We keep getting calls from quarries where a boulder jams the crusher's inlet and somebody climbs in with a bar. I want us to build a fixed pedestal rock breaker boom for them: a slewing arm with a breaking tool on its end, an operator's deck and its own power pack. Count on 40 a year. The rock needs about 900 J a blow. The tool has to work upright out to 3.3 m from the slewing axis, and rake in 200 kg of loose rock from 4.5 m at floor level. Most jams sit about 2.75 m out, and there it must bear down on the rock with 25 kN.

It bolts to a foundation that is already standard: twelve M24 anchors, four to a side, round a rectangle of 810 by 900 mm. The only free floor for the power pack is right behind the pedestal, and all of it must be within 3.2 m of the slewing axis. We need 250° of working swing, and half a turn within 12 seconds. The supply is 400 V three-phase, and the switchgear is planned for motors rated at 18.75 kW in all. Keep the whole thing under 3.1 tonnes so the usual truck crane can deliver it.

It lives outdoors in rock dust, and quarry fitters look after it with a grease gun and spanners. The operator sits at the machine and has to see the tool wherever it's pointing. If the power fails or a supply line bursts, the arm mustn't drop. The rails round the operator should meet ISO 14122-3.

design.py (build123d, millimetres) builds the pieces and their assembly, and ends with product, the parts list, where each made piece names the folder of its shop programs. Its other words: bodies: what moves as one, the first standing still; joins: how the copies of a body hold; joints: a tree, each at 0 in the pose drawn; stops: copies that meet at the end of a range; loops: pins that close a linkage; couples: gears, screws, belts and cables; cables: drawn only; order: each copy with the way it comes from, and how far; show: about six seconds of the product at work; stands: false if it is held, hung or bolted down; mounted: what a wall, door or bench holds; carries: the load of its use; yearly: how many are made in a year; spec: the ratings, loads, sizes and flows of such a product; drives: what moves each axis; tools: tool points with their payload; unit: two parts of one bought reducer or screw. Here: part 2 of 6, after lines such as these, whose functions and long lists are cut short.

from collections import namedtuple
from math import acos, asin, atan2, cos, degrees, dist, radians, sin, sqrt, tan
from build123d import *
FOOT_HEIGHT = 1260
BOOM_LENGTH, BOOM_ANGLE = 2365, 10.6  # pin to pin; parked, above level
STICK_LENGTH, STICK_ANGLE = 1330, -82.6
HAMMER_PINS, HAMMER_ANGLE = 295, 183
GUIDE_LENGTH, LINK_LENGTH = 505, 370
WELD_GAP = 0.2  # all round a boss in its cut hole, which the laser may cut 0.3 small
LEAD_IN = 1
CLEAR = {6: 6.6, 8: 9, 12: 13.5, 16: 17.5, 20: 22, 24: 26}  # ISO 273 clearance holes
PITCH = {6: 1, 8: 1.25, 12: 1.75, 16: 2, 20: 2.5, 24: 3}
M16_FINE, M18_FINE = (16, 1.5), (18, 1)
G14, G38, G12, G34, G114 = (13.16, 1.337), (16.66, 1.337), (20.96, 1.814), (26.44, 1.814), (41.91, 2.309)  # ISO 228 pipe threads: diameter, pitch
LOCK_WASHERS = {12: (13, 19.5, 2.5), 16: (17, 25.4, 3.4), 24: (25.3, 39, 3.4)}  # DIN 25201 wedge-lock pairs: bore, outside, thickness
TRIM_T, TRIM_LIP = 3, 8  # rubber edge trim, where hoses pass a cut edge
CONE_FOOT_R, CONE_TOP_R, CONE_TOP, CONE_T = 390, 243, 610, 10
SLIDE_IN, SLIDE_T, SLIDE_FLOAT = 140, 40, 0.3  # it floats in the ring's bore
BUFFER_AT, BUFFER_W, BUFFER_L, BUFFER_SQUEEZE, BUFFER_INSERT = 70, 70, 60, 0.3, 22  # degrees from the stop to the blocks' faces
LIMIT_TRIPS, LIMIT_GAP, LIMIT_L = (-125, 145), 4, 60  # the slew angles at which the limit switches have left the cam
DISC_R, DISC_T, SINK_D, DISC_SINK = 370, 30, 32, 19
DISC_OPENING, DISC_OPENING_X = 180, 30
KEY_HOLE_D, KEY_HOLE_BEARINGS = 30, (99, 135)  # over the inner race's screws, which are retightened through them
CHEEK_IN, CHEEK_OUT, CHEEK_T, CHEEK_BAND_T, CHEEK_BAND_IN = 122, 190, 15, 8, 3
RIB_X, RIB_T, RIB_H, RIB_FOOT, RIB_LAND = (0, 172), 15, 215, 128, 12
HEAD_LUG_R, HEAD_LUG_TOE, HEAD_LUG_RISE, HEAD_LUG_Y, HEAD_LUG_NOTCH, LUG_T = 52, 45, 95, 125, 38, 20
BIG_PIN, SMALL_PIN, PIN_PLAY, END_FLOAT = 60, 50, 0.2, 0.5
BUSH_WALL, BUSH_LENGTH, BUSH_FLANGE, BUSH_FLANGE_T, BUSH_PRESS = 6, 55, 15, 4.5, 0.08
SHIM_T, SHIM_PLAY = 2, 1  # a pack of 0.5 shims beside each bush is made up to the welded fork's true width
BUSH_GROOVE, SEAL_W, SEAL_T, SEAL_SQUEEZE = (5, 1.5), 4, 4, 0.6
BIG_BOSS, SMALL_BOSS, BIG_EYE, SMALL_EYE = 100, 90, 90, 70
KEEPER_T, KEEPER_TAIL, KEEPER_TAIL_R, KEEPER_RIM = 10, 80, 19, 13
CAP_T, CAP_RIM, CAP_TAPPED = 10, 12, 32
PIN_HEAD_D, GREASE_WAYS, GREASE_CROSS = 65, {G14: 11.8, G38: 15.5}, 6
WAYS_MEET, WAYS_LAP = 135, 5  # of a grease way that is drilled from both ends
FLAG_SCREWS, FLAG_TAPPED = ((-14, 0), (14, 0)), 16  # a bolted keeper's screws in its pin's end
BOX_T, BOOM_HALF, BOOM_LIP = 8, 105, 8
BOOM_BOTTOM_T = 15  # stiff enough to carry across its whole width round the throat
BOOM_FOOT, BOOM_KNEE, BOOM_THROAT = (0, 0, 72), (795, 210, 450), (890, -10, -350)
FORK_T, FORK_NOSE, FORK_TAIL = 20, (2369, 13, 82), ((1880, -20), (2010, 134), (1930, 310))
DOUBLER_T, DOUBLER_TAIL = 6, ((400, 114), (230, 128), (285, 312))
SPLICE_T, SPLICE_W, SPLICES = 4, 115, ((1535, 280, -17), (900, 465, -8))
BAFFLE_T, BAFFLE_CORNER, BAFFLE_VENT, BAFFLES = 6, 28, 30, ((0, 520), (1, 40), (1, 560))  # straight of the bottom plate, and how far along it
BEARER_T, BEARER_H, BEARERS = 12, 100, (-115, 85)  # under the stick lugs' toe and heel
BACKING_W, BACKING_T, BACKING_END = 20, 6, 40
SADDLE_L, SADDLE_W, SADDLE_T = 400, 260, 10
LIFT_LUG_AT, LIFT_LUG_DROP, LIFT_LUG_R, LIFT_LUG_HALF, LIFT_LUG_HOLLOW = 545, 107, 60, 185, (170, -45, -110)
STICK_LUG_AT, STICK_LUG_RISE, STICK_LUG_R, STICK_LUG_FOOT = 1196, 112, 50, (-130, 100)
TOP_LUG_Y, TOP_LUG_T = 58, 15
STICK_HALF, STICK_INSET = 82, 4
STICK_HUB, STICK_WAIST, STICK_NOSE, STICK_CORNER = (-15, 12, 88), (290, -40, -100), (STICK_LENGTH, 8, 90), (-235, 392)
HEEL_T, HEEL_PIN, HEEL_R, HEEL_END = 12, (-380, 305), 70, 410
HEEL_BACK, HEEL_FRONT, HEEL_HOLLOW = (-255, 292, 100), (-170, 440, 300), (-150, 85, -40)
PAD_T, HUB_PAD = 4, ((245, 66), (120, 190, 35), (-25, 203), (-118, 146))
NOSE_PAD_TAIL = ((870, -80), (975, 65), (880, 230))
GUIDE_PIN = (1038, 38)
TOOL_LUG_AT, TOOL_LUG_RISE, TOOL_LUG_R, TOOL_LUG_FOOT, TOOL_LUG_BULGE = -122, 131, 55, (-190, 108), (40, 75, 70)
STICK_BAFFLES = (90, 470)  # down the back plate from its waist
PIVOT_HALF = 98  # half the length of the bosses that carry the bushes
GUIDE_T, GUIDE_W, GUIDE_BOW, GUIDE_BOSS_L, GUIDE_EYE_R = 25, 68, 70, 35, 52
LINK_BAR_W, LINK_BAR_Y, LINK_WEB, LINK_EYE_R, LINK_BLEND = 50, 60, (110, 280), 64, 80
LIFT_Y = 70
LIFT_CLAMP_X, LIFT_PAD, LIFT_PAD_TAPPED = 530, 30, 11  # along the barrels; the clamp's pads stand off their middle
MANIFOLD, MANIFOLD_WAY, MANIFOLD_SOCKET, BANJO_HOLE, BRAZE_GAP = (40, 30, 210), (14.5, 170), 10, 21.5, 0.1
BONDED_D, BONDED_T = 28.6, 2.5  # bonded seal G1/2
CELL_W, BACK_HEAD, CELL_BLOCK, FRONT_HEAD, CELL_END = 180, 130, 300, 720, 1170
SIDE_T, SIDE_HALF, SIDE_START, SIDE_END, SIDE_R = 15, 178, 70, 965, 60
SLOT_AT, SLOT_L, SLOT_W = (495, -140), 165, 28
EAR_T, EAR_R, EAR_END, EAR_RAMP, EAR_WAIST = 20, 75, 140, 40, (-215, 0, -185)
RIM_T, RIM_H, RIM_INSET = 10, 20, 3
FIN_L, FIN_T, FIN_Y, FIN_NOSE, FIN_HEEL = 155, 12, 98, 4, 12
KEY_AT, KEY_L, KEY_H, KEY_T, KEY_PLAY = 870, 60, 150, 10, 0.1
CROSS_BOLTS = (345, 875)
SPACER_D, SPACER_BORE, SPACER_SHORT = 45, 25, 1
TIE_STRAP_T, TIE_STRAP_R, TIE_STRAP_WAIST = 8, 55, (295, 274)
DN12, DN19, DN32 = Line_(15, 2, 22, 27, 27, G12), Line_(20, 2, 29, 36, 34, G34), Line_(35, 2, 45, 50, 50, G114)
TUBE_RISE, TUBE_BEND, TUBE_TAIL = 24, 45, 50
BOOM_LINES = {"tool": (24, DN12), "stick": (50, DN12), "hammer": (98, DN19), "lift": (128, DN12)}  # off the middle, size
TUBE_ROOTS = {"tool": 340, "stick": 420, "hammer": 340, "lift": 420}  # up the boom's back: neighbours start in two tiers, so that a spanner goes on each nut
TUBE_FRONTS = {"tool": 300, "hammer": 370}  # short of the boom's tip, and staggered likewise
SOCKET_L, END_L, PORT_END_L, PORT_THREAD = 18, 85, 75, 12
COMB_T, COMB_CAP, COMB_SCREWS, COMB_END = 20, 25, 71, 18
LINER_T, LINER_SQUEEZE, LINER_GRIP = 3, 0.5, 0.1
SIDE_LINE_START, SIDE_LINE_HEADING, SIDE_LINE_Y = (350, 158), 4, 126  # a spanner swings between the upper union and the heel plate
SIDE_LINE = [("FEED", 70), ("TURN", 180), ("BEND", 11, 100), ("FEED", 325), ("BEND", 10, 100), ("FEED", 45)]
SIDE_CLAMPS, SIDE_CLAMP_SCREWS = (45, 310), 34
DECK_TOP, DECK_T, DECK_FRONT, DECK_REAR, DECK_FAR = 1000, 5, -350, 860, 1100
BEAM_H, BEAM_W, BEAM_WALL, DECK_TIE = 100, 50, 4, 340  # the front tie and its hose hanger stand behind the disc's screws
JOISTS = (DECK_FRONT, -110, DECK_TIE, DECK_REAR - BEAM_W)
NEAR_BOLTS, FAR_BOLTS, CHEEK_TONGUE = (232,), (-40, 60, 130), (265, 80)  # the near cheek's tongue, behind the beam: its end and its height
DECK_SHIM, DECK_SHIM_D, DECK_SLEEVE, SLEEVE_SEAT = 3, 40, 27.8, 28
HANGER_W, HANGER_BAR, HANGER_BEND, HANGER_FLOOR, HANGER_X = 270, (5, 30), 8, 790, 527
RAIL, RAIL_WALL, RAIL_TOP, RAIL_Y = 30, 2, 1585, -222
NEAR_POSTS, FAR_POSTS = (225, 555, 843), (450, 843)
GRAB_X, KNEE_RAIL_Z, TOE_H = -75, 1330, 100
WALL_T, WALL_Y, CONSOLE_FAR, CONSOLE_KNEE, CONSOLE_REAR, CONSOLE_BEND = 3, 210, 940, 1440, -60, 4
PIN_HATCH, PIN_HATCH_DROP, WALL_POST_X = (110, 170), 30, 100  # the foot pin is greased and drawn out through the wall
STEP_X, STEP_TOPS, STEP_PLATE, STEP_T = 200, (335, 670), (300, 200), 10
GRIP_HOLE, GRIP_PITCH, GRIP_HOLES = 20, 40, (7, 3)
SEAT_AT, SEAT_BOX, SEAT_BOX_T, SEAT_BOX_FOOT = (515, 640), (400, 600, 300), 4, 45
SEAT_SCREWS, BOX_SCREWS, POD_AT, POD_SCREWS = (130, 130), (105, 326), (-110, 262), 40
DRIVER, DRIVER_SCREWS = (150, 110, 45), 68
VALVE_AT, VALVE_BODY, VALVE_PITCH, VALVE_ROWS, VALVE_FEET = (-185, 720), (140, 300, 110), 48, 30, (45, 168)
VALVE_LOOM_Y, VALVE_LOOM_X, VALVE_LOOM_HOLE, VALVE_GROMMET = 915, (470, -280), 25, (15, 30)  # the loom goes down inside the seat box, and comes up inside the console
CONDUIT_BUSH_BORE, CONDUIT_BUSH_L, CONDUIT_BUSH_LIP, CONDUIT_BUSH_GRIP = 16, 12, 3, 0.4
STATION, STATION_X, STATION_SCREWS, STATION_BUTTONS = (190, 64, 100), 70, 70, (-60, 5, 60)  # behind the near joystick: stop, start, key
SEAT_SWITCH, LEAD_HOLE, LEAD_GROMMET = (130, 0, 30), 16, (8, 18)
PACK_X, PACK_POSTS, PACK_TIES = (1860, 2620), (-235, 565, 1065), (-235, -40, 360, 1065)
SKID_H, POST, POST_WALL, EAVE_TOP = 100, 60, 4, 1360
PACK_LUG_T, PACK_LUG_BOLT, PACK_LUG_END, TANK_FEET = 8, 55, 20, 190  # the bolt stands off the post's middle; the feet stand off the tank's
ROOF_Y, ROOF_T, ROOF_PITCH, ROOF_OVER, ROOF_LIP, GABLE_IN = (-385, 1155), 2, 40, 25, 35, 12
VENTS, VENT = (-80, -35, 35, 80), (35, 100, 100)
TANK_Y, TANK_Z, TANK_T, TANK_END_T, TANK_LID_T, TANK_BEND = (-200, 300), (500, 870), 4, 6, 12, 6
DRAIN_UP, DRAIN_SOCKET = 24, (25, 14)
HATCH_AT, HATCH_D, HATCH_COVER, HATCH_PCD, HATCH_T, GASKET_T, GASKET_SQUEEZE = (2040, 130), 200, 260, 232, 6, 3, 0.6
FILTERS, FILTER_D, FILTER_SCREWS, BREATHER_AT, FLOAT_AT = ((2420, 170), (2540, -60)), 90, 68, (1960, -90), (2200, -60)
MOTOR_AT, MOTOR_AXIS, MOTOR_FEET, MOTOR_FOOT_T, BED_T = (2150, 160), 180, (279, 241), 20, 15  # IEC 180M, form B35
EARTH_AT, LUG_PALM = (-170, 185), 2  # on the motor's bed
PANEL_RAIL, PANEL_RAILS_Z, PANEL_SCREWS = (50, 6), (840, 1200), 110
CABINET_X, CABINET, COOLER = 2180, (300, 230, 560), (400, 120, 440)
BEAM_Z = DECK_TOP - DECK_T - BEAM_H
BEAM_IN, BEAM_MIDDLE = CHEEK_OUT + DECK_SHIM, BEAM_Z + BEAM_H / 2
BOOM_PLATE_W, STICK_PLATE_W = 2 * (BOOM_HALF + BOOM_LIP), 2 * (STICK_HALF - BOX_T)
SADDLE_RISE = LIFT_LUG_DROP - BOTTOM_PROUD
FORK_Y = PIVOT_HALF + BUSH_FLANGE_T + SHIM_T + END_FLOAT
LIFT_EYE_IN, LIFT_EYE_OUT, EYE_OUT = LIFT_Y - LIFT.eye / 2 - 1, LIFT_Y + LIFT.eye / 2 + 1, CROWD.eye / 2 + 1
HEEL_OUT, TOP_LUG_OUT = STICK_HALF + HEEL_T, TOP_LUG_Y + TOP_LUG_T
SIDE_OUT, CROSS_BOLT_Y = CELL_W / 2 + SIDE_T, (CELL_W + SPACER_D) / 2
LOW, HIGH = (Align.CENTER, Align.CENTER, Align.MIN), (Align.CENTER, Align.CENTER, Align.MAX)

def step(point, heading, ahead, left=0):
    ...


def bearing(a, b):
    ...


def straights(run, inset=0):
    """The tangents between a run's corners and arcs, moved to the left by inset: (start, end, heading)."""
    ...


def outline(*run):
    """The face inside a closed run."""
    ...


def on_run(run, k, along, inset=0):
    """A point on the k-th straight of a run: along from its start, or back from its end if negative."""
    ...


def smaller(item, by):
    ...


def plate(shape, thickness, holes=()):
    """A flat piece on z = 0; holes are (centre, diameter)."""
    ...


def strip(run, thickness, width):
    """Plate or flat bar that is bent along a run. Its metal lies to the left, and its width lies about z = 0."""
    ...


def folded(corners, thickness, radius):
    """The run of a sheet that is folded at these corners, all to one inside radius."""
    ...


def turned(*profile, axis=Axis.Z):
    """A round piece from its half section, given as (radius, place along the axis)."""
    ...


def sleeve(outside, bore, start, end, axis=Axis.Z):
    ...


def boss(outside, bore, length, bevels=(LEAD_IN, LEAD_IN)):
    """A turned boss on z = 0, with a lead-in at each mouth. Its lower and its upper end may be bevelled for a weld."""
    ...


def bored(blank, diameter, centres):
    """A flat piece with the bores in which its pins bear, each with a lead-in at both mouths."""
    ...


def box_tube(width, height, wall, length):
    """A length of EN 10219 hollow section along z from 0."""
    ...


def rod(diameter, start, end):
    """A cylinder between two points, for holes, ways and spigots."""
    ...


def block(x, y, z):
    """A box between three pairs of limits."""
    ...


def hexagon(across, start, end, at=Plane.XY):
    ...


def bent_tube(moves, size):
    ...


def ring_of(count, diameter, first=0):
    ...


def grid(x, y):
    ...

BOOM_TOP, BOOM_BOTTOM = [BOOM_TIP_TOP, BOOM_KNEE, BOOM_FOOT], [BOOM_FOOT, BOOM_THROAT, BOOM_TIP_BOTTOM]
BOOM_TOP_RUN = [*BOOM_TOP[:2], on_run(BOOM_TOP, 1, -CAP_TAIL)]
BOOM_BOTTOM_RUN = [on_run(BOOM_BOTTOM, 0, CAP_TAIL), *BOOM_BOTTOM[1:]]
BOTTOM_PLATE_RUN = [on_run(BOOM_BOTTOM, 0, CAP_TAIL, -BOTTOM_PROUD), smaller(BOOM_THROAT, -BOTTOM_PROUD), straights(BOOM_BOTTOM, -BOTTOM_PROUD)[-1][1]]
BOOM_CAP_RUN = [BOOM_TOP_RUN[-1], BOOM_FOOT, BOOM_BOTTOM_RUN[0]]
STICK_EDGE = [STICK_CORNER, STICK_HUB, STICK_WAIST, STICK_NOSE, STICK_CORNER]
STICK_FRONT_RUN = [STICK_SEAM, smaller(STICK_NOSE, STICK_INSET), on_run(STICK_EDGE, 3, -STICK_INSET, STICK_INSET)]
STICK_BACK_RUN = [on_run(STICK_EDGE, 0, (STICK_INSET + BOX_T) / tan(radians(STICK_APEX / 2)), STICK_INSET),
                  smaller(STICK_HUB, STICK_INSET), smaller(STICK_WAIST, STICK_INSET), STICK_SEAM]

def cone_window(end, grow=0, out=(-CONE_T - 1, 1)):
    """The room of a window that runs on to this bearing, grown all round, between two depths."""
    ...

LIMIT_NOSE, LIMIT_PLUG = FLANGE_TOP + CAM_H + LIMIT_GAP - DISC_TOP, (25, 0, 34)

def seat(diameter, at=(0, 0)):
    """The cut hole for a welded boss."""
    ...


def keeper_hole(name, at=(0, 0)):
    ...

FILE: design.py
# Pins: diameter, half the span of their lugs, the side of the keeper or head (-1 near, 1 far), whether the other end takes a cap,
# where the grease comes out (how far from the keeper's end), and the nipple's thread.
# It comes out between the two bushes of a boss; a twin pin has an outlet in each bush. A bolted keeper comes off its pin.
# A cylinder's eye has a nipple of its own, so the heel pin, which is bent hardest, is solid; the top lug pins' outlets are turned to their neutral plane.
Pin = namedtuple("Pin", "d half side capped grease nipple twin bolted outlet", defaults=(G14, False, False, 0))
LINK_PIN_HALF, BUSH_MIDDLE = FORK_Y + GUIDE_BOSS_L, PIVOT_HALF - BUSH_LENGTH / 2
PINS = {
    "foot": Pin(BIG_PIN, CHEEK_OUT, 1, True, 160, G38),
    "stick": Pin(BIG_PIN, BOOM_HALF + FORK_T, -1, False, 100),
    "lift base": Pin(SMALL_PIN, HEAD_LUG_Y + LUG_T, 1, True, 0, bolted=True),  # the deck is behind it, so it is drawn out on the near side
    "lift rod": Pin(SMALL_PIN, LIFT_EYE_OUT + LUG_T, 1, True, 0),
    "top lug": Pin(SMALL_PIN, TOP_LUG_OUT, -1, False, TOP_LUG_OUT + KEEPER_T, outlet=-50),
    "heel": Pin(SMALL_PIN, HEEL_OUT, -1, False, 0),
    "link": Pin(SMALL_PIN, LINK_PIN_HALF, 1, True, KEEPER_T + LINK_PIN_HALF - BUSH_MIDDLE, twin=True),
    "hammer": Pin(SMALL_PIN, SIDE_OUT + EAR_T, 1, True, 100),
}


def pin_length(size):
    return 2 * size.half + (0 if size.bolted else KEEPER_T) + (END_FLOAT if size.capped else 4)


def way_depth(size):
    return WAYS_MEET if size.twin else size.grease + GREASE_CROSS


def cap_hole_depth(size):
    """In a twin pin the cap screw's hole runs on to meet the grease way, and the screw closes it."""
    return pin_length(size) - WAYS_MEET + WAYS_LAP if size.twin else CAP_TAPPED + 8


def grease_outlets(size):
    return [size.grease, size.grease + 2 * BUSH_MIDDLE] if size.twin else [size.grease] if size.grease else []


def pin(size, head=0):
    """A pin from z = 0, the end that takes the keeper, to its leading end. The bar is quenched and tempered to 32 HRC, and yields at 800 MPa."""
    length = pin_length(size)
    with BuildPart() as piece:
        Cylinder((size.d - PIN_PLAY) / 2, length, align=LOW)
        if head:
            Cylinder(head / 2, KEEPER_T, align=LOW)
        chamfer(piece.edges().filter_by(GeomType.CIRCLE).sort_by(Axis.Z)[-1], 2 * LEAD_IN)
        chamfer(piece.edges().filter_by(GeomType.CIRCLE).sort_by(Axis.Z)[0], LEAD_IN)
        if size.capped:
            add(rod(16, (0, 0, length), (0, 0, length - CAP_TAPPED)), mode=Mode.SUBTRACT)
            core, floor = (16 - PITCH[16]) / 2, length - cap_hole_depth(size)
            add(turned((0, floor - core * tan(radians(20))), (core, floor), (core, length), (0, length)), mode=Mode.SUBTRACT)
        if size.grease:
            add(rod(size.nipple[0], (0, 0, 0), (0, 0, PORT_THREAD)), mode=Mode.SUBTRACT)
            add(rod(GREASE_WAYS[size.nipple], (0, 0, 0), (0, 0, way_depth(size))), mode=Mode.SUBTRACT)
        for z in grease_outlets(size):
            add(rod(GREASE_CROSS, (0, 0, z), (*step((0, 0), size.outlet, size.d), z)), mode=Mode.SUBTRACT)
        for at in FLAG_SCREWS if size.bolted else ():
            add([rod(12, (*at, 0), (*at, FLAG_TAPPED)), rod(10.2, (*at, 0), (*at, FLAG_TAPPED + 6))], mode=Mode.SUBTRACT)
    return piece.part


def make_foot_pin():
    return pin(PINS["foot"])


def make_stick_pin():
    return pin(PINS["stick"])


def make_lift_base_pin():
    return pin(PINS["lift base"])


def make_lift_rod_pin():
    return pin(PINS["lift rod"])


def make_top_lug_pin():
    return pin(PINS["top lug"])


def make_heel_pin():
    return pin(PINS["heel"])


def make_link_pin():
    return pin(PINS["link"])


def make_hammer_pin():
    return pin(PINS["hammer"], PIN_HEAD_D)


def keeper(size, holes):
    """The teardrop that is fast to a pin's end and screwed to the lug, so that the pin can't turn or walk."""
    return plate(outline((0, 0, size / 2 + KEEPER_RIM), (KEEPER_TAIL, 0, KEEPER_TAIL_R)), KEEPER_T, [*holes, ((KEEPER_TAIL, 0), CLEAR[12])])


def make_big_keeper():
    return keeper(BIG_PIN, [seat(BIG_PIN - PIN_PLAY)])


def make_small_keeper():
    return keeper(SMALL_PIN, [seat(SMALL_PIN - PIN_PLAY)])


def make_bolted_keeper():
    return keeper(SMALL_PIN, [(at, CLEAR[12]) for at in FLAG_SCREWS])


def make_big_cap():
    return boss(BIG_PIN + 2 * CAP_RIM, CLEAR[16], CAP_T)


def make_small_cap():
    return boss(SMALL_PIN + 2 * CAP_RIM, CLEAR[16], CAP_T)


# ================================================================ Boom
def boom_face(inset):
    """The boom's side view, inset from its top and bottom faces."""
    top, bottom = straights(BOOM_TOP, inset), straights(BOOM_BOTTOM, inset)
    return outline(smaller(BOOM_FOOT, inset), smaller(BOOM_THROAT, inset), bottom[-1][1], top[0][0], smaller(BOOM_KNEE, inset))


def make_boom_side():
    return plate(boom_face(BOX_T), BOX_T, [seat(BIG_BOSS)])


def make_boom_top():
    return strip(BOOM_TOP_RUN, BOX_T, BOOM_PLATE_W)


def make_boom_bottom():
    return strip(BOTTOM_PLATE_RUN, BOOM_BOTTOM_T, BOOM_PLATE_W)


def make_boom_cap():
    return strip(BOOM_CAP_RUN, BOX_T, BOOM_PLATE_W)


TOP_BACKING_RUN, BOTTOM_BACKING_RUN = ([on_run(run, 0, BACKING_END, BOX_T), smaller(run[1], BOX_T), on_run(run, 1, -BACKING_END, BOX_T)] for run in (BOOM_TOP_RUN, BOOM_BOTTOM_RUN))


def make_top_backing():
    """Backs the root of the long seam."""
    return strip(TOP_BACKING_RUN, BACKING_T, BACKING_W)


def make_bottom_backing():
    return strip(BOTTOM_BACKING_RUN, BACKING_T, BACKING_W)


def box_depth(floor, k, along, roof, j):
    """The clear height of a box for a baffle that stands square on its floor plate."""
    start, _, heading = straights(roof, BOX_T)[j]
    gap = lambda at: dist(at, start) * sin(radians(bearing(start, at) - heading))
    lean = abs(cos(radians(heading - straights(floor)[k][2])))
    return round(min(gap(on_run(floor, k, along + end * BAFFLE_T / 2, BOX_T)) for end in (-1, 1)) / lean - 0.5, 1)


def baffle(half, height, corner=BAFFLE_CORNER, vent=BAFFLE_VENT):
    with BuildPart() as piece:
        with BuildSketch() as face:
            Rectangle(2 * half, height, align=(Align.CENTER, Align.MIN))
            if corner:
                chamfer(face.vertices(), corner)
            with Locations((0, height / 2)):
                Circle(vent / 2, mode=Mode.SUBTRACT)
        extrude(amount=BAFFLE_T)
    return piece.part


def boom_baffle(k, along):
    return baffle(BOOM_HALF - BOX_T, box_depth(BOOM_BOTTOM, k, along, BOOM_TOP, 1 - k))


def make_foot_baffle():
    return boom_baffle(*BAFFLES[0])


def make_knee_baffle():
    return boom_baffle(*BAFFLES[1])


def make_lug_baffle():
    return boom_baffle(*BAFFLES[2])


def make_lug_bearer():
    """Carries the stick lugs' load from the top plate to the sides."""
    half = BOOM_HALF - BOX_T
    with BuildPart() as bearer:
        with BuildSketch():
            Rectangle(2 * half, BEARER_H, align=(Align.CENTER, Align.MIN))
            with Locations((-half, 0), (half, 0)):
                RectangleRounded(2 * (BACKING_W + 1), 2 * (BACKING_T + 4), 3, mode=Mode.SUBTRACT)
        extrude(amount=BEARER_T)
    return bearer.part


BOOM_END_AT, FORK_EYE = -2 * BAFFLE_T, (BOOM_LENGTH, 0)


def make_boom_end():
    return baffle(BOOM_HALF - BOX_T, box_depth(BOOM_BOTTOM, 1, BOOM_END_AT, BOOM_TOP, 0), 0, BAFFLE_T)


def fork_blank():
    inset = BOX_T + 1
    blade = outline(on_run(BOOM_BOTTOM, 1, 0, inset), on_run(BOOM_BOTTOM, 1, -1, inset), FORK_NOSE, on_run(BOOM_TOP, 0, 0, inset), on_run(BOOM_TOP, 0, -1, inset))
    fishtail = outline(*FORK_TAIL[::-1], (BOOM_LENGTH + 200, -300), (BOOM_LENGTH + 200, 300))
    return plate(blade & fishtail, FORK_T, [keeper_hole("stick", FORK_EYE)])


def make_fork_cheek():
    return bored(fork_blank(), BIG_PIN, [FORK_EYE])


def make_foot_doubler():
    fishtail = outline((-100, -200), (DOUBLER_TAIL[0][0], -200), *DOUBLER_TAIL, (-100, DOUBLER_TAIL[-1][1]))
    return plate(boom_face(BOX_T + 1) & fishtail, DOUBLER_T, [seat(BIG_BOSS)])


def splice_strap(x, y, angle):
    return plate(boom_face(2 * BOX_T) & Pos(x, y) * Rectangle(SPLICE_W, 400, rotation=angle), SPLICE_T)


def make_front_strap():
    return splice_strap(*SPLICES[0])


def make_knee_strap():
    return splice_strap(*SPLICES[1])


def make_saddle():
    return plate(RectangleRounded(SADDLE_L, SADDLE_W, 10), SADDLE_T)


def lift_lug_blank(hole):
    foot, (x, y, r) = SADDLE_RISE - SADDLE_T, LIFT_LUG_HOLLOW
    flank = [(x, y, r), (LIFT_LUG_HALF, foot - LUG_T), (LIFT_LUG_HALF, foot)]
    shape = outline((0, 0, LIFT_LUG_R), *flank, *((-p[0], *p[1:]) for p in flank[::-1]))
    return plate(shape, LUG_T, [hole])


def make_lift_lug():
    return bored(lift_lug_blank(keeper_hole("lift rod")), SMALL_PIN, [(0, 0)])


def make_middle_lug():
    return lift_lug_blank(seat(SMALL_EYE))


def make_stick_lug():
    shape = outline((0, 0, STICK_LUG_R), *((x, STICK_LUG_RISE) for x in STICK_LUG_FOOT[::-1]))
    return plate(shape, TOP_LUG_T, [seat(SMALL_EYE), keeper_hole("stick base")])


# ================================================================ Stick and linkage
STICK_SEATS = [seat(BIG_BOSS), seat(SMALL_BOSS, GUIDE_PIN), seat(SMALL_BOSS, (STICK_LENGTH, 0))]


def make_stick_side():
    return plate(outline(*STICK_EDGE[:-1]), BOX_T, STICK_SEATS)


def make_stick_front():
    return strip(STICK_FRONT_RUN, BOX_T, STICK_PLATE_W)


def make_stick_back():
    return strip(STICK_BACK_RUN, BOX_T, STICK_PLATE_W)


def make_upper_baffle():
    return baffle(STICK_HALF - BOX_T, box_depth(STICK_BACK_RUN, 2, STICK_BAFFLES[0], STICK_FRONT_RUN, 1), BOX_T)


def make_lower_baffle():
    return baffle(STICK_HALF - BOX_T, box_depth(STICK_BACK_RUN, 2, STICK_BAFFLES[1], STICK_FRONT_RUN, 1), BOX_T)


def make_heel_plate():
    back, front = on_run(STICK_EDGE, 2, HEEL_END - STICK_WAIST[0] - 22), on_run(STICK_EDGE, 3, STICK_CORNER[0] - HEEL_END - 8)
    crown = (HEEL_END - 292, (back[1] + front[1]) / 2 + 15, 300)
    shape = outline(STICK_HUB, STICK_WAIST, back, (crown[0] + 200, crown[1] - 15, 100), front, HEEL_BACK, (*HEEL_PIN, HEEL_R), HEEL_FRONT, HEEL_HOLLOW)
    return plate(shape, HEEL_T, [seat(BIG_BOSS), seat(SMALL_EYE, HEEL_PIN), keeper_hole("heel", HEEL_PIN)])


def make_hub_pad():
    return plate(outline(smaller(STICK_HUB, 6), *HUB_PAD), PAD_T, STICK_SEATS[:1])


def make_nose_pad():
    inset = 6
    blade = outline(on_run(STICK_EDGE, 2, 0, inset), smaller(STICK_NOSE, inset), on_run(STICK_EDGE, 3, -1, inset))
    fishtail = outline(*NOSE_PAD_TAIL[::-1], (STICK_LENGTH + 200, -200), (STICK_LENGTH + 200, 200))
    return plate(blade & fishtail, PAD_T, STICK_SEATS[1:])


def make_tool_lug():
    toe, heel = TOOL_LUG_FOOT
    shape = outline((0, 0, TOOL_LUG_R), TOOL_LUG_BULGE, (heel, TOOL_LUG_RISE), (toe, TOOL_LUG_RISE), (toe, TOOL_LUG_RISE - BOX_T))
    return plate(shape, TOP_LUG_T, [seat(SMALL_EYE), keeper_hole("tool base")])


GUIDE_R = ((GUIDE_LENGTH / 2)**2 + GUIDE_BOW**2) / (2 * GUIDE_BOW)
GUIDE_TAIL = degrees(asin(GUIDE_LENGTH / 2 / GUIDE_R) - asin(KEEPER_TAIL / 2 / GUIDE_R))  # the keepers lie along the bow
GUIDE_SCREWS = [step((0, 0), GUIDE_TAIL, KEEPER_TAIL), step((GUIDE_LENGTH, 0), 180 - GUIDE_TAIL, KEEPER_TAIL)]


def make_guide_link():
    """The bow bends it to 320 MPa under the tool cylinder's full force, so it is cut from the hammer's high-strength plate. Its eyes ring the bosses."""
    ends = [(0, 0), (GUIDE_LENGTH, 0)]
    with BuildPart() as link:
        with BuildSketch() as face:
            with BuildLine():
                ThreePointArc(ends[0], (GUIDE_LENGTH / 2, GUIDE_BOW), ends[1])
            trace(line_width=GUIDE_W)
            with Locations(*ends):
                Circle(GUIDE_EYE_R)
            necks = [corner for corner in face.vertices() if 0 < corner.X < GUIDE_LENGTH and abs(corner.Y) > 1]
            fillet(necks, GUIDE_W / 2)
            with Locations(*ends):
                Circle(SMALL_EYE / 2 + WELD_GAP, mode=Mode.SUBTRACT)
            with Locations(*GUIDE_SCREWS):
                Circle(12 / 2, mode=Mode.SUBTRACT)
        extrude(amount=GUIDE_T)
    return link.part


def make_link_bar():
    """Its eyes ring the bosses, so that the pull goes round them through the plate."""
    ends = [(0, 0), (LINK_LENGTH, 0)]
    with BuildPart() as bar:
        with BuildSketch() as face:
            Rectangle(LINK_LENGTH, LINK_BAR_W, align=(Align.MIN, Align.CENTER))
            with Locations(*ends):
                Circle(LINK_EYE_R)
            fillet([corner for corner in face.vertices() if abs(corner.Y) > 1], LINK_BLEND)
            with Locations(*ends):
                Circle(SMALL_BOSS / 2 + WELD_GAP, mode=Mode.SUBTRACT)
        extrude(amount=LUG_T)
    return bar.part


def make_link_web():
    return plate(Rectangle(LINK_WEB[1] - LINK_WEB[0], 2 * LINK_BAR_Y, align=(Align.MIN, Align.CENTER)), BOX_T)


# ================================================================ Hammer bracket
CROSS_HOLES = [(x, side * CROSS_BOLT_Y) for x in CROSS_BOLTS for side in (-1, 1)]
SIDE_EDGE = [(SIDE_START, -SIDE_HALF), *((SIDE_END - SIDE_R, side * (SIDE_HALF - SIDE_R), SIDE_R) for side in (-1, 1)), (SIDE_START, SIDE_HALF)]
RAMP_HALF, RAMP_ANGLE = SIDE_HALF - RIM_INSET - RIM_T, degrees(atan2(EAR_T, EAR_RAMP))
RIM_RUN = [(EAR_END, RIM_INSET - SIDE_HALF), *(smaller(arc, RIM_INSET) for arc in SIDE_EDGE[1:3]), (EAR_END, SIDE_HALF - RIM_INSET)]
HAMMER_EYES = [(0, side * HAMMER_PINS / 2) for side in (-1, 1)]


def make_side_plate():
    return plate(outline(*SIDE_EDGE) - Pos(*SLOT_AT) * RectangleRounded(SLOT_L, SLOT_W, 10), SIDE_T, [(at, CLEAR[24]) for at in CROSS_HOLES])


def ear_blank():
    shape = outline((*HAMMER_EYES[0], EAR_R), (EAR_END, -SIDE_HALF), (EAR_END, SIDE_HALF), (*HAMMER_EYES[1], EAR_R), EAR_WAIST)
    return plate(shape, EAR_T)


def make_side_ear():
    """Lapped on the side plate. A ramp blends it into the plate, and its two edges carry the rim on."""
    blank = bored(ear_blank(), SMALL_PIN, HAMMER_EYES)
    with BuildPart() as ear:
        add(blank)
        with BuildSketch(Plane.XZ):
            Polygon((EAR_END - EAR_RAMP, EAR_T), (EAR_END, 0), (EAR_END, EAR_T), align=None)
        extrude(amount=RAMP_HALF, both=True, mode=Mode.SUBTRACT)
    return ear.part


def make_side_rim():
    return strip(RIM_RUN, RIM_T, RIM_H)


def make_side_fin():
    return plate(outline((0, 0), (FIN_L, 0), (FIN_L, FIN_NOSE), (FIN_HEEL - EAR_RAMP, EAR_T), (FIN_HEEL - EAR_RAMP, EAR_T * (1 - FIN_HEEL / EAR_RAMP))), FIN_T)


def make_side_key():
    """Bright flat bar, welded at its two ends. It lies in a groove of the front head, and locates the clamped cell."""
    with BuildPart() as key:
        Box(KEY_L, KEY_T, KEY_H)
    return key.part


def make_cross_spacer():
    """Bears on the cell from above or below. It is shorter than the cell is wide, so each cross bolt springs the side plates onto the cell with 70 kN before it closes on it."""
    with BuildPart() as spacer:
        Cylinder(SPACER_D / 2, CELL_W - SPACER_SHORT, align=LOW)
        chamfer(spacer.edges().filter_by(GeomType.CIRCLE), LEAD_IN)
        Hole(SPACER_BORE / 2)
    return spacer.part


def make_pin_strap():
    x, r = TIE_STRAP_WAIST
    return plate(outline((*HAMMER_EYES[0], TIE_STRAP_R), (x, 0, -r), (*HAMMER_EYES[1], TIE_STRAP_R), (-x, 0, -r)), TIE_STRAP_T, [(at, CLEAR[16]) for at in HAMMER_EYES])


# ================================================================ Oil lines
REAR_HEADING, FRONT_HEADING = (straights(BOOM_TOP)[k][2] % 360 - 180 for k in (1, 0))
ROOT_BEND = REAR_HEADING + BOOM_ANGLE  # the tubes' rear ends lie level when the boom is parked
ROOT_LEG = TUBE_BEND * tan(radians(ROOT_BEND / 2))
TUBE_STARTS = {name: Location((*step(on_run(BOOM_TOP, 1, -root, -TUBE_RISE), -BOOM_ANGLE, -TUBE_TAIL - ROOT_LEG), 0), (0, 0, -BOOM_ANGLE)) for name, root in TUBE_ROOTS.items()}
TUBE_KNEE_R = BOOM_KNEE[2] + TUBE_RISE
FRONT_RUN, REAR_RUN = (dist(*line[:2]) for line in straights(BOOM_TOP))

FROM_THE_KNEE = {
    "stick": [("BEND", 30, TUBE_KNEE_R), ("FEED", 40), ("TURN", 180), ("BEND", 40, TUBE_BEND), ("FEED", TUBE_TAIL)],
    "lift": [("BEND", 22, TUBE_KNEE_R), ("FEED", 40), ("BEND", 92, TUBE_BEND), ("FEED", TUBE_TAIL)],
    **{name: [("BEND", REAR_HEADING - FRONT_HEADING, TUBE_KNEE_R), ("FEED", FRONT_RUN - short)] for name, short in TUBE_FRONTS.items()},
}
BOOM_ROUTES = {name: [("FEED", TUBE_TAIL), ("BEND", ROOT_BEND, TUBE_BEND), ("FEED", REAR_RUN - root - ROOT_LEG), ("TURN", 180), *FROM_THE_KNEE[name]] for name, root in TUBE_ROOTS.items()}
RAISE_ROUTE = [("FEED", 455), ("BEND", 90, TUBE_BEND), ("FEED", TUBE_TAIL), ("TURN", 90), ("BEND", 90, TUBE_BEND), ("FEED", 70)]
LOWER_ROUTE = [("FEED", TUBE_TAIL), ("BEND", 90, TUBE_BEND), ("FEED", TUBE_TAIL), ("TURN", 45), ("BEND", 90, TUBE_BEND), ("FEED", TUBE_TAIL)]


def make_stick_tube():
    return bent_tube(BOOM_ROUTES["stick"], DN12)


def make_lift_tube():
    return bent_tube(BOOM_ROUTES["lift"], DN12)


def make_tool_tube():
    return bent_tube(BOOM_ROUTES["tool"], DN12)


def make_hammer_tube():
    return bent_tube(BOOM_ROUTES["hammer"], DN19)


def make_side_tube():
    return bent_tube(SIDE_LINE, DN19)


def make_raise_tube():
    return bent_tube(RAISE_ROUTE, DN12)


def make_lower_tube():
    return bent_tube(LOWER_ROUTE, DN12)


def comb(lines, screws, height, hole):
    """Half of a tube clamp; the tubes' axes lie on y = 0. The halves are screwed tight together, and squeeze a rubber liner round each tube."""
    half = max(screws, *(off for off, _ in lines)) + COMB_END
    with BuildPart() as piece:
        with BuildSketch():
            Rectangle(2 * half, height, align=(Align.CENTER, Align.MIN))
            for off, size in lines:
                with Locations((off, 0), (-off, 0)):
                    Circle(size.tube / 2 + LINER_T - LINER_SQUEEZE, mode=Mode.SUBTRACT)
        extrude(amount=COMB_T)
        for x in (-screws, screws):
            add(rod(hole, (x, 0, COMB_T / 2), (x, height, COMB_T / 2)), mode=Mode.SUBTRACT)
    return piece.part


ALL_LINES, TIP_LINES = list(BOOM_LINES.values()), [BOOM_LINES["tool"], BOOM_LINES["hammer"]]


def make_rear_clamp_base():
    return comb(ALL_LINES, COMB_SCREWS, TUBE_RISE, 8)


def make_rear_clamp_cap():
    return comb(ALL_LINES, COMB_SCREWS, COMB_CAP, CLEAR[8])


def make_front_clamp_base():
    return comb(TIP_LINES, COMB_SCREWS, TUBE_RISE, 8)


def make_front_clamp_cap():
    return comb(TIP_LINES, COMB_SCREWS, COMB_CAP, CLEAR[8])


def make_side_clamp_base():
    return comb([(0, DN19)], SIDE_CLAMP_SCREWS, SIDE_LINE_Y - STICK_HALF, 8)


def make_side_clamp_cap():
    return comb([(0, DN19)], SIDE_CLAMP_SCREWS, COMB_CAP, CLEAR[8])


def make_lift_clamp():
    """Two of these bridge the lift barrels, and hold the raise tube just before it bends up."""
    return comb([(0, DN12)], LIFT_Y - LIFT_PAD, COMB_CAP, CLEAR[8])


def make_lift_manifold():
    """Joins like ports of the two lift cylinders; banjo bolts hold it, and a tube is brazed into its face."""
    (wide, high, long), (way, deep) = MANIFOLD, MANIFOLD_WAY
    with BuildPart() as bar:
        Box(wide, high, long)
        for z in (-LIFT_Y, LIFT_Y):
            add(rod(BANJO_HOLE, (0, -high, z), (0, high, z)), mode=Mode.SUBTRACT)
        add(rod(way, (0, 0, long / 2), (0, 0, long / 2 - deep)), mode=Mode.SUBTRACT)
        add(rod(16, (0, 0, long / 2), (0, 0, long / 2 - PORT_THREAD - 2)), mode=Mode.SUBTRACT)
        add(rod(DN12.tube + BRAZE_GAP, (wide / 2, 0, 0), (wide / 2 - MANIFOLD_SOCKET, 0, 0)), mode=Mode.SUBTRACT)
        add(rod(DN12.tube - 2 * DN12.wall, (wide / 2, 0, 0), (0, 0, 0)), mode=Mode.SUBTRACT)
    return bar.part


# ================================================================ Operator's deck
NEAR_BEAM_X = RIB_X[1] + RIB_T / 2
BEAM_OUT = BEAM_IN + BEAM_W
BEAM_Y, FAR_Y, WALL_POST_Y = BEAM_IN + BEAM_W / 2, DECK_FAR - BEAM_W / 2, WALL_Y + WALL_T + RAIL / 2
REAR_SPAN = FAR_Y - WALL_POST_Y - RAIL
JOIST_L, POST_L = DECK_FAR - BEAM_W - BEAM_OUT, RAIL_TOP - RAIL - DECK_TOP
CONSOLE_SLOPE = RAIL_TOP - CONSOLE_KNEE
CONSOLE_RUN = folded([(CONSOLE_REAR, RAIL_TOP), (DECK_FRONT + CONSOLE_SLOPE, RAIL_TOP), (DECK_FRONT, CONSOLE_KNEE), (DECK_FRONT, DECK_TOP)], WALL_T, CONSOLE_BEND)
CONSOLE_W = CONSOLE_FAR - WALL_Y - 2 * WALL_T
CONSOLE_Y = (CONSOLE_FAR + WALL_Y) / 2
VALVE_SCREWS = [(VALVE_AT[0] + x, VALVE_AT[1] + y) for x, y in grid(*VALVE_FEET)]
SEAT_BOX_SCREWS = [(SEAT_AT[0] + x, SEAT_AT[1] + y) for x, y in grid(*BOX_SCREWS)]
POD_HOLES = [(POD_AT[0] + a * POD_SCREWS, b * POD_AT[1]) for b in (-1, 1) for a in (-1, 1)]
DRIVER_HOLES = [(0, side * DRIVER_SCREWS) for side in (-1, 1)]
STATION_AT = (STATION_X, -POD_AT[1])
STATION_HOLES = [(STATION_X + side * STATION_SCREWS, STATION_AT[1]) for side in (-1, 1)]
LOOM_HOLE, LOOM_D, LOOM_GROMMET = (SEAT_AT[0] + 130, SEAT_AT[1] + 170), 50, (34, 55)
VALVE_LOOM_HOLES = [(x, VALVE_LOOM_Y) for x in VALVE_LOOM_X]
CONDUIT_ENDS, CONDUIT_Z = (JOISTS[1], JOISTS[2] + BEAM_W), BEAM_Z - RAIL / 2


def bolted_beam(start, bolts):
    with BuildPart() as beam:
        add(box_tube(BEAM_W, BEAM_H, BEAM_WALL, DECK_REAR - start))
        for x in bolts:
            add(rod(SLEEVE_SEAT, (-BEAM_W, 0, x - start), (BEAM_W, 0, x - start)), mode=Mode.SUBTRACT)
    return beam.part


def make_deck_sleeve():
    """Welded through both walls of a beam."""
    return boss(DECK_SLEEVE, CLEAR[16], BEAM_W)


def make_near_beam():
    return bolted_beam(NEAR_BEAM_X, NEAR_BOLTS)


def make_inner_beam():
    return bolted_beam(DECK_FRONT, FAR_BOLTS)


def make_outer_beam():
    return box_tube(BEAM_W, BEAM_H, BEAM_WALL, DECK_REAR - DECK_FRONT)


def make_deck_tie():
    return box_tube(BEAM_W, BEAM_H, BEAM_WALL, 2 * BEAM_IN)


def make_deck_joist():
    return box_tube(BEAM_W, BEAM_H, BEAM_WALL, JOIST_L)


def make_deck_plate():
    edge = BEAM_IN + 2
    shape = outline((NEAR_BEAM_X + 2, -BEAM_OUT), (DECK_REAR, -BEAM_OUT), (DECK_REAR, DECK_FAR), (DECK_FRONT, DECK_FAR), (DECK_FRONT, edge),
                    (DECK_TIE, edge), (DECK_TIE, -edge), (NEAR_BEAM_X + 2, -edge))
    ports = Pos(*VALVE_AT) * RectangleRounded(VALVE_BODY[0] - 24, VALVE_BODY[1], 8)
    return plate(shape - ports, DECK_T, [(LOOM_HOLE, LOOM_D), *((at, VALVE_LOOM_HOLE) for at in VALVE_LOOM_HOLES), *((at, CLEAR[8]) for at in VALVE_SCREWS + SEAT_BOX_SCREWS)])


def make_loom_conduit():
    """Carries the valve's loom under the footwell, from joist to joist."""
    return box_tube(RAIL, RAIL, RAIL_WALL, CONDUIT_ENDS[1] - CONDUIT_ENDS[0])


def make_rail_post():
    return box_tube(RAIL, RAIL, RAIL_WALL, POST_L)


def make_near_rail():
    return box_tube(RAIL, RAIL, RAIL_WALL, NEAR_POSTS[-1] - NEAR_POSTS[0] + RAIL)


def make_far_rail():
    return box_tube(RAIL, RAIL, RAIL_WALL, FAR_POSTS[-1] - FAR_POSTS[0] + RAIL)


def make_wall_rail():
    return box_tube(RAIL, RAIL, RAIL_WALL, NEAR_POSTS[-1] + RAIL / 2 - CONSOLE_REAR)


def make_rear_rail():
    """Top rail and knee rail behind the seat."""
    return box_tube(RAIL, RAIL, RAIL_WALL, REAR_SPAN)


def make_landing_rail():
    """Closes the rear edge between the near rail and the wall."""
    return box_tube(RAIL, RAIL, RAIL_WALL, WALL_Y - RAIL_Y - RAIL / 2)


def make_grab_rail():
    """The handhold at the top of the steps."""
    return box_tube(RAIL, RAIL, RAIL_WALL, FAR_Y + RAIL / 2 - CONSOLE_FAR)


def make_toe_board():
    return plate(Rectangle(REAR_SPAN, TOE_H, align=(Align.MIN, Align.MIN)), WALL_T)


HANGER_RUN = folded([(side * (HANGER_W / 2 + HANGER_BAR[0]), z) for side, z in
                     ((-1, BEAM_Z), (-1, HANGER_FLOOR - HANGER_BAR[0]), (1, HANGER_FLOOR - HANGER_BAR[0]), (1, BEAM_Z))], HANGER_BAR[0], HANGER_BEND)


def make_hose_hanger():
    """A hoop under the deck. The hoses are strapped into two of these, which carry them over the pinion's lid and take the coil's pull."""
    return strip(HANGER_RUN, *HANGER_BAR)


def side_wall(rear):
    return outline((DECK_FRONT, DECK_TOP), (rear, DECK_TOP), (rear, RAIL_TOP), (DECK_FRONT + CONSOLE_SLOPE, RAIL_TOP), (DECK_FRONT, CONSOLE_KNEE))


def make_cab_wall():
    return plate(side_wall(DECK_REAR) - Pos(0, FOOT_HEIGHT - PIN_HATCH_DROP) * RectangleRounded(*PIN_HATCH, 25), WALL_T)


def make_console_side():
    return plate(side_wall(CONSOLE_REAR), WALL_T)


def make_console():
    return strip(CONSOLE_RUN, WALL_T, CONSOLE_W)


def make_step_hanger():
    return box_tube(BEAM_W, BEAM_W, BEAM_WALL, BEAM_Z - STEP_TOPS[0] + 2 * STEP_T)


def make_step():
    """A tread, welded round the hanger and pierced for grip; the two make three even risers."""
    wide, deep = STEP_PLATE
    with BuildPart() as tread:
        with BuildSketch():
            with Locations((0, deep / 2 - BEAM_W / 2 - STEP_T)):
                RectangleRounded(wide, deep, 20)
            RectangleRounded(BEAM_W + 2 * WELD_GAP, BEAM_W + 2 * WELD_GAP, 2 * BEAM_WALL + WELD_GAP, mode=Mode.SUBTRACT)
            with Locations((0, deep / 2)):
                with GridLocations(GRIP_PITCH, GRIP_PITCH, *GRIP_HOLES):
                    Circle(GRIP_HOLE / 2, mode=Mode.SUBTRACT)
        extrude(amount=STEP_T)
    return tread.part


SEAT_BOX_HALF = SEAT_BOX[1] / 2
SEAT_BOX_TOP_HOLES = [*((at, CLEAR[8]) for at in grid(*SEAT_SCREWS) + POD_HOLES + STATION_HOLES), *((at, CLEAR[6]) for at in DRIVER_HOLES),
                      *((at, LEAD_HOLE) for at in (POD_AT, (POD_AT[0], -POD_AT[1]), STATION_AT, SEAT_SWITCH[:2]))]
SEAT_BOX_RUN = folded([(SEAT_BOX_HALF + SEAT_BOX_FOOT, SEAT_BOX_T), (SEAT_BOX_HALF, SEAT_BOX_T), (SEAT_BOX_HALF, SEAT_BOX[2]), (-SEAT_BOX_HALF, SEAT_BOX[2]),
                       (-SEAT_BOX_HALF, SEAT_BOX_T), (-SEAT_BOX_HALF - SEAT_BOX_FOOT, SEAT_BOX_T)], SEAT_BOX_T, 5)


def make_seat_box():
    """A hat section, drawn across the deck: its x is the deck's y, and its z the deck's x."""
    holes = [*SEAT_BOX_TOP_HOLES, *((at, CLEAR[8]) for at in grid(*BOX_SCREWS))]
    with BuildPart() as box:
        add(strip(SEAT_BOX_RUN, SEAT_BOX_T, SEAT_BOX[0]))
        for (x, y), diameter in holes:
            add(rod(diameter, (y, -1, x), (y, SEAT_BOX[2] + 1, x)), mode=Mode.SUBTRACT)
    return box.part


# ================================================================ Power pack
PACK_MIDDLE, PACK_SPAN = sum(PACK_X) / 2, PACK_X[1] - PACK_X[0]
ROOF_HALF, ROOF_L = (PACK_SPAN + POST) / 2, (ROOF_Y[1] - ROOF_Y[0]) / 2
RIDGE = ROOF_HALF * tan(radians(ROOF_PITCH))
EAVE_EDGE = step((ROOF_HALF, 0), -ROOF_PITCH, ROOF_OVER, ROOF_T)
ROOF_SIDE = [(EAVE_EDGE[0], EAVE_EDGE[1] - ROOF_LIP), EAVE_EDGE]
ROOF_RUN = folded([*ROOF_SIDE, (0, RIDGE + ROOF_T / cos(radians(ROOF_PITCH))), *((-x, z) for x, z in ROOF_SIDE[::-1])], ROOF_T, 2 * ROOF_T)
POST_TOP, BEARER_TOP = EAVE_TOP - POST - 2 * PACK_LUG_T, TANK_Z[0] - 2 * PACK_LUG_T
TANK_L, TANK_HALF, TANK_H = PACK_SPAN + POST - 10, (TANK_Y[1] - TANK_Y[0]) / 2, TANK_Z[1] - TANK_Z[0]
TANK_RUN = folded([(-TANK_HALF, TANK_H), (-TANK_HALF, 0), (TANK_HALF, 0), (TANK_HALF, TANK_H)], TANK_T, TANK_BEND)
TANK_MIDDLE = (PACK_MIDDLE, sum(TANK_Y) / 2)
LID_TOP = TANK_Z[1] + TANK_LID_T
FILTER_HOLES = [(x + side * FILTER_SCREWS, y) for x, y in FILTERS for side in (-1, 1)]
MOTOR_HOLES = grid(MOTOR_FEET[0] / 2, MOTOR_FEET[1] / 2)
PANEL_HOLES = [CABINET_X - PACK_MIDDLE + side * PANEL_SCREWS for side in (-1, 1)]


def make_skid_rail():
    return box_tube(POST, SKID_H, POST_WALL, PACK_POSTS[-1] - PACK_POSTS[0] + 2 * POST)


def make_skid_tie():
    return box_tube(POST, SKID_H, POST_WALL, PACK_SPAN - POST)


def make_pack_post():
    return box_tube(POST, POST, POST_WALL, POST_TOP - SKID_H)


def make_pack_lug():
    """Two of these, bolted together, join the roof to each post and the tank to its bearers, so that nothing is welded on the pack once it is painted."""
    length = POST / 2 + PACK_LUG_BOLT + PACK_LUG_END
    return plate(Pos((length - POST) / 2, 0) * RectangleRounded(length, POST, 2 * POST_WALL), PACK_LUG_T, [((PACK_LUG_BOLT, 0), CLEAR[12])])


def make_eave_rail():
    return box_tube(POST, POST, POST_WALL, 2 * ROOF_L - GABLE_IN)


def make_tank_bearer():
    return box_tube(POST, POST, POST_WALL, PACK_POSTS[1] - PACK_POSTS[0] - POST)


def make_panel_rail():
    return plate(Rectangle(PACK_SPAN + POST - 20, PANEL_RAIL[0]), PANEL_RAIL[1], [((x, 0), CLEAR[8]) for x in PANEL_HOLES])


def make_gable():
    wide, high, up = VENT
    with BuildPart() as gable:
        with BuildSketch() as face:
            Polygon((-ROOF_HALF, 0), (ROOF_HALF, 0), (0, RIDGE), align=None)
            fillet(face.vertices().sort_by(Axis.Y)[-1], 3 * ROOF_T)
            with Locations(*((x, up) for x in VENTS)):
                RectangleRounded(wide, high, 3, mode=Mode.SUBTRACT)
        extrude(amount=WALL_T)
    return gable.part


def make_roof_sheet():
    """Two sheets, as the brake is shorter than the roof"""
    return strip(ROOF_RUN, ROOF_T, ROOF_L)


def make_tank_shell():
    return strip(TANK_RUN, TANK_T, TANK_L)


def make_tank_end():
    inside = TANK_HALF - TANK_T
    return plate(outline((-inside, TANK_H), *(smaller(arc, TANK_T) for arc in TANK_RUN[1:3]), (inside, TANK_H)), TANK_END_T, [seat(DRAIN_SOCKET[0], (0, DRAIN_UP))])


def on_lid(point):
    return (point[0] - TANK_MIDDLE[0], point[1] - TANK_MIDDLE[1])


HATCH_SCREWS = ring_of(6, HATCH_PCD)
LID_SCREWS = FILTER_HOLES + [(HATCH_AT[0] + x, HATCH_AT[1] + y) for x, y in HATCH_SCREWS]
LID_THREADS = [*((on_lid(at), (8, PITCH[8])) for at in LID_SCREWS), (on_lid(BREATHER_AT), G34), (on_lid(FLOAT_AT), G12)]


def make_tank_lid():
    holes = [(on_lid(HATCH_AT), HATCH_D), *((on_lid(at), FILTER_D + 2) for at in FILTERS), *((at, size[0]) for at, size in LID_THREADS)]
    return plate(RectangleRounded(TANK_L, 2 * TANK_HALF + 6, 5), TANK_LID_T, holes)


def make_hatch_cover():
    """The tank is cleaned out through its hatch."""
    return plate(Circle(HATCH_COVER / 2), HATCH_T, [(at, CLEAR[8]) for at in HATCH_SCREWS])


def make_motor_bed():
    return plate(RectangleRounded(MOTOR_FEET[0] + 100, PACK_TIES[2] - PACK_TIES[1] + 20, 10), BED_T, [(EARTH_AT, 8), *((at, 12) for at in MOTOR_HOLES)])


# ================================================================ Bought: fasteners and fittings
def hex_bolt(d, length):
    """ISO 4017"""
    across, high = {8: (13, 5.3), 12: (18, 7.5), 16: (24, 10), 24: (36, 15)}[d]
    with BuildPart() as bolt:
        add(hexagon(across, 0, high, Plane.XY.rotated((0, 0, 30))))
        add(turned((0, 0), (across, 0), (across, high - across * 0.29), (across / 2, high), (0, high)), mode=Mode.INTERSECT)
        Cylinder(d / 2, length, align=HIGH)
    return bolt.part


def cap_screw(d, length):
    """ISO 4762"""
    head, key = {6: (10, 5), 8: (13, 6), 12: (18, 10), 16: (24, 14)}[d]
    with BuildPart() as screw:
        Cylinder(head / 2, d, align=LOW)
        chamfer(screw.edges().sort_by(Axis.Z)[-1], d / 10)
        Cylinder(d / 2, length, align=HIGH)
        add(hexagon(key, 0.45 * d, d), mode=Mode.SUBTRACT)
    return screw.part


def make_dome_nut():
    """DIN 1587 M24"""
    with BuildPart() as nut:
        with BuildSketch(Plane.XZ):
            with BuildLine():
                Polyline((0, 48), (0, 28.8), (12, 28.8), (12, 0), (17.1, 0), (17.1, 30.9))
                RadiusArc((17.1, 30.9), (0, 48), -17.1)
            make_face()
        revolve(axis=Axis.Z)
        add(hexagon(36, 0, 19.2, Plane.XY.rotated((0, 0, 30))) - rod(24, (0, 0, 0), (0, 0, 20)))
    return nut.part


def lock_nut(d):
    """ISO 7040"""
    across, flats, high = {6: (10, 5.2, 7), 8: (13, 6.8, 9.2), 12: (18, 10.8, 14.4)}[d]
    with BuildPart() as nut:
        add(hexagon(across, 0, flats, Plane.XY.rotated((0, 0, 30))))
        add(turned((0, flats), (0.47 * across, flats), (0.4 * across, high), (0, high)))
        Hole(d / 2)
    return nut.part


def make_hex_nut():
    """ISO 4032 M16, grade 12"""
    across, high = 24, 14.8
    with BuildPart() as nut:
        add(hexagon(across, 0, high, Plane.XY.rotated((0, 0, 30))))
        add(turned((8, 0), (across / 2, 0), (across, high / 2), (across / 2, high), (8, high)), mode=Mode.INTERSECT)
    return nut.part


def pivot_shim(size):
    return sleeve(size + 2 * BUSH_FLANGE, size + SHIM_PLAY, 0, SHIM_T)


def lock_washer(d):
    bore, outside, thickness = LOCK_WASHERS[d]
    return sleeve(outside, bore, 0, thickness)


def grease_nipple(size, across):
    """DIN 71412 A"""
    with BuildPart() as nipple:
        add(turned((1.25, -6.5), (size[0] / 2, -6.5), (size[0] / 2, 0), (3, 0), (3, 4), (2.4, 6), (3.25, 8), (3.25, 9), (1.6, 11.5), (0, 11.5), (0, 9), (1.25, 9)))
        add(hexagon(across, 0, 4) - rod(2.5, (0, 0, 0), (0, 0, 4)))
    return nipple.part


def clamp_liner(size):
    """Drawn free."""
    return sleeve(size.tube + 2 * LINER_T, size.tube - 2 * LINER_GRIP, -COMB_T / 2, COMB_T / 2)


def make_key_hole_plug():
    """Drawn free."""
    r = KEY_HOLE_D / 2
    return turned((0, -15), (r - 1, -15), (r + 0.3, -12), (r + 0.3, 0), (r + 3, 0), (r + 3, 3), (0, 3))


def grommet(hole, bore, rim, panel):
    """The panel's face is z = 0."""
    r, lip = hole / 2, rim / 2
    return turned((bore / 2, -panel - 3), (r, -panel - 3), (lip, -panel), (r, -panel), (r, 0), (lip, 0), (lip, 3), (bore / 2, 3))


def make_conduit_bush():
    """Drawn free. The tube's end is z = 0."""
    width = RAIL - 2 * RAIL_WALL + CONDUIT_BUSH_GRIP
    with BuildPart() as bush:
        with BuildSketch():
            RectangleRounded(width, width, RAIL_WALL + CONDUIT_BUSH_GRIP / 2)
        extrude(amount=CONDUIT_BUSH_L)
        chamfer(bush.edges().group_by(Axis.Z)[-1], 1)
        with BuildSketch():
            RectangleRounded(RAIL, RAIL, 2 * RAIL_WALL)
        extrude(amount=-CONDUIT_BUSH_LIP)
        Hole(CONDUIT_BUSH_BORE / 2)
    return bush.part


def make_slew_buffer():
    """Drawn free. Its foot is z = 0, and has a threaded insert moulded in."""
    with BuildPart() as buffer:
        Box(BUFFER_W, SLIDE_T, BUFFER_L, align=LOW)
        fillet(buffer.edges().filter_by(Axis.Z), 4)
        add(rod(12, (0, 0, 0), (0, 0, BUFFER_INSERT)), mode=Mode.SUBTRACT)
    return buffer.part


def make_disc_trim():
    """Lines the disc's opening."""
    r = DISC_OPENING / 2
    return turned((r - TRIM_T, -DISC_T - TRIM_T), (r + TRIM_T, -DISC_T - TRIM_T), (r + TRIM_T, -DISC_T), (r, -DISC_T), (r, 0), (r + TRIM_T, 0), (r + TRIM_T, TRIM_T), (r - TRIM_T, TRIM_T))


def make_window_trim():
    """Lines the rear window, which the hoses and the cable leave by."""
    outer, bore = cone_window(180, TRIM_LIP, (-CONE_T - TRIM_T, TRIM_T)), cone_window(180, -TRIM_T, (-CONE_T - 2 * TRIM_T, 2 * TRIM_T))
    wall = cone_window(180, 2 * TRIM_LIP, (-CONE_T, 0)) - cone_window(180)
    with BuildPart() as trim:
        add(outer)
        add([wall, bore], mode=Mode.SUBTRACT)
    return trim.part


def make_limit_switch():
    """Inductive, M18 x 1, with its lock nut and an angled plug that points along +x."""
    with BuildPart() as switch:
        add(rod(M18_FINE[0], (0, 0, LIMIT_NOSE), (0, 0, LIMIT_NOSE + LIMIT_L)))
        add(hexagon(24, 0, 4))
        add([rod(15, (0, 0, 0), (0, 0, LIMIT_PLUG[2] + 7)), rod(12, (0, 0, LIMIT_PLUG[2]), LIMIT_PLUG)])
    return switch.part


def make_hatch_gasket():
    """Drawn free."""
    return plate(Circle(HATCH_COVER / 2), GASKET_T, [((0, 0), HATCH_D), *((at, CLEAR[8]) for at in HATCH_SCREWS)])


def make_earth_lug():
    """Ring terminal 16 mm2, M8."""
    with BuildPart() as lug:
        add([rod(13, (0, 0, 0), (0, 0, LUG_PALM)), block((-6.5, 6.5), (0, 13.5), (0, LUG_PALM)), rod(7.4, (0, 12.5, 3.8), (0, 23.5, 3.8))])
        add([rod(8.4, (0, 0, 0), (0, 0, LUG_PALM)), rod(5.5, (0, 14, 3.8), (0, 23.5, 3.8))], mode=Mode.SUBTRACT)
    return lug.part


def dust_seal(size):
    """Drawn free: its lip presses on the pin."""
    lip = (size - PIN_PLAY) / 2 - SEAL_SQUEEZE
    return turned((lip, SEAL_T), (lip, SEAL_T / 4), (size / 2 + 1, 0), (size / 2 + SEAL_W, 0), (size / 2 + SEAL_W, SEAL_T))


def tube_end(size):
    """Cutting-ring union and the hose's swivel nut and ferrule; the tube ends at z = 0."""
    with BuildPart() as end:
        add(hexagon(size.nut, -SOCKET_L, 2))
        add(hexagon(size.nut - 3, 8, 16))
        add(hexagon(size.nut, 22, 42))
        add(rod(size.tube + 2, (0, 0, 0), (0, 0, END_L)))
        add(rod(size.ferrule, (0, 0, 48), (0, 0, END_L)))
        add(rod(size.tube, (0, 0, -SOCKET_L), (0, 0, 0)), mode=Mode.SUBTRACT)
        Hole(size.tube / 2 - size.wall)
    return end.part


def port_end(size, stem=0):
    """ISO 1179 stud adapter and the hose's swivel nut and ferrule; it seats on z = 0. A long one has a round collar there, and its hexagon at the end of a stem."""
    with BuildPart() as end:
        add(rod(size.thread[0], (0, 0, -PORT_THREAD), (0, 0, 0)))
        if stem:
            add(rod(size.nut, (0, 0, 0), (0, 0, 8)))
        add(hexagon(size.nut, stem, stem + 8))
        add(hexagon(size.nut, stem + 13, stem + 33))
        add(rod(size.tube + 2, (0, 0, 0), (0, 0, stem + PORT_END_L)))
        add(rod(size.ferrule, (0, 0, stem + 38), (0, 0, stem + PORT_END_L)))
        Hole(size.tube / 2 - size.wall)
    return end.part


BANJO_GRIP = MANIFOLD[1] + 2 * BONDED_T
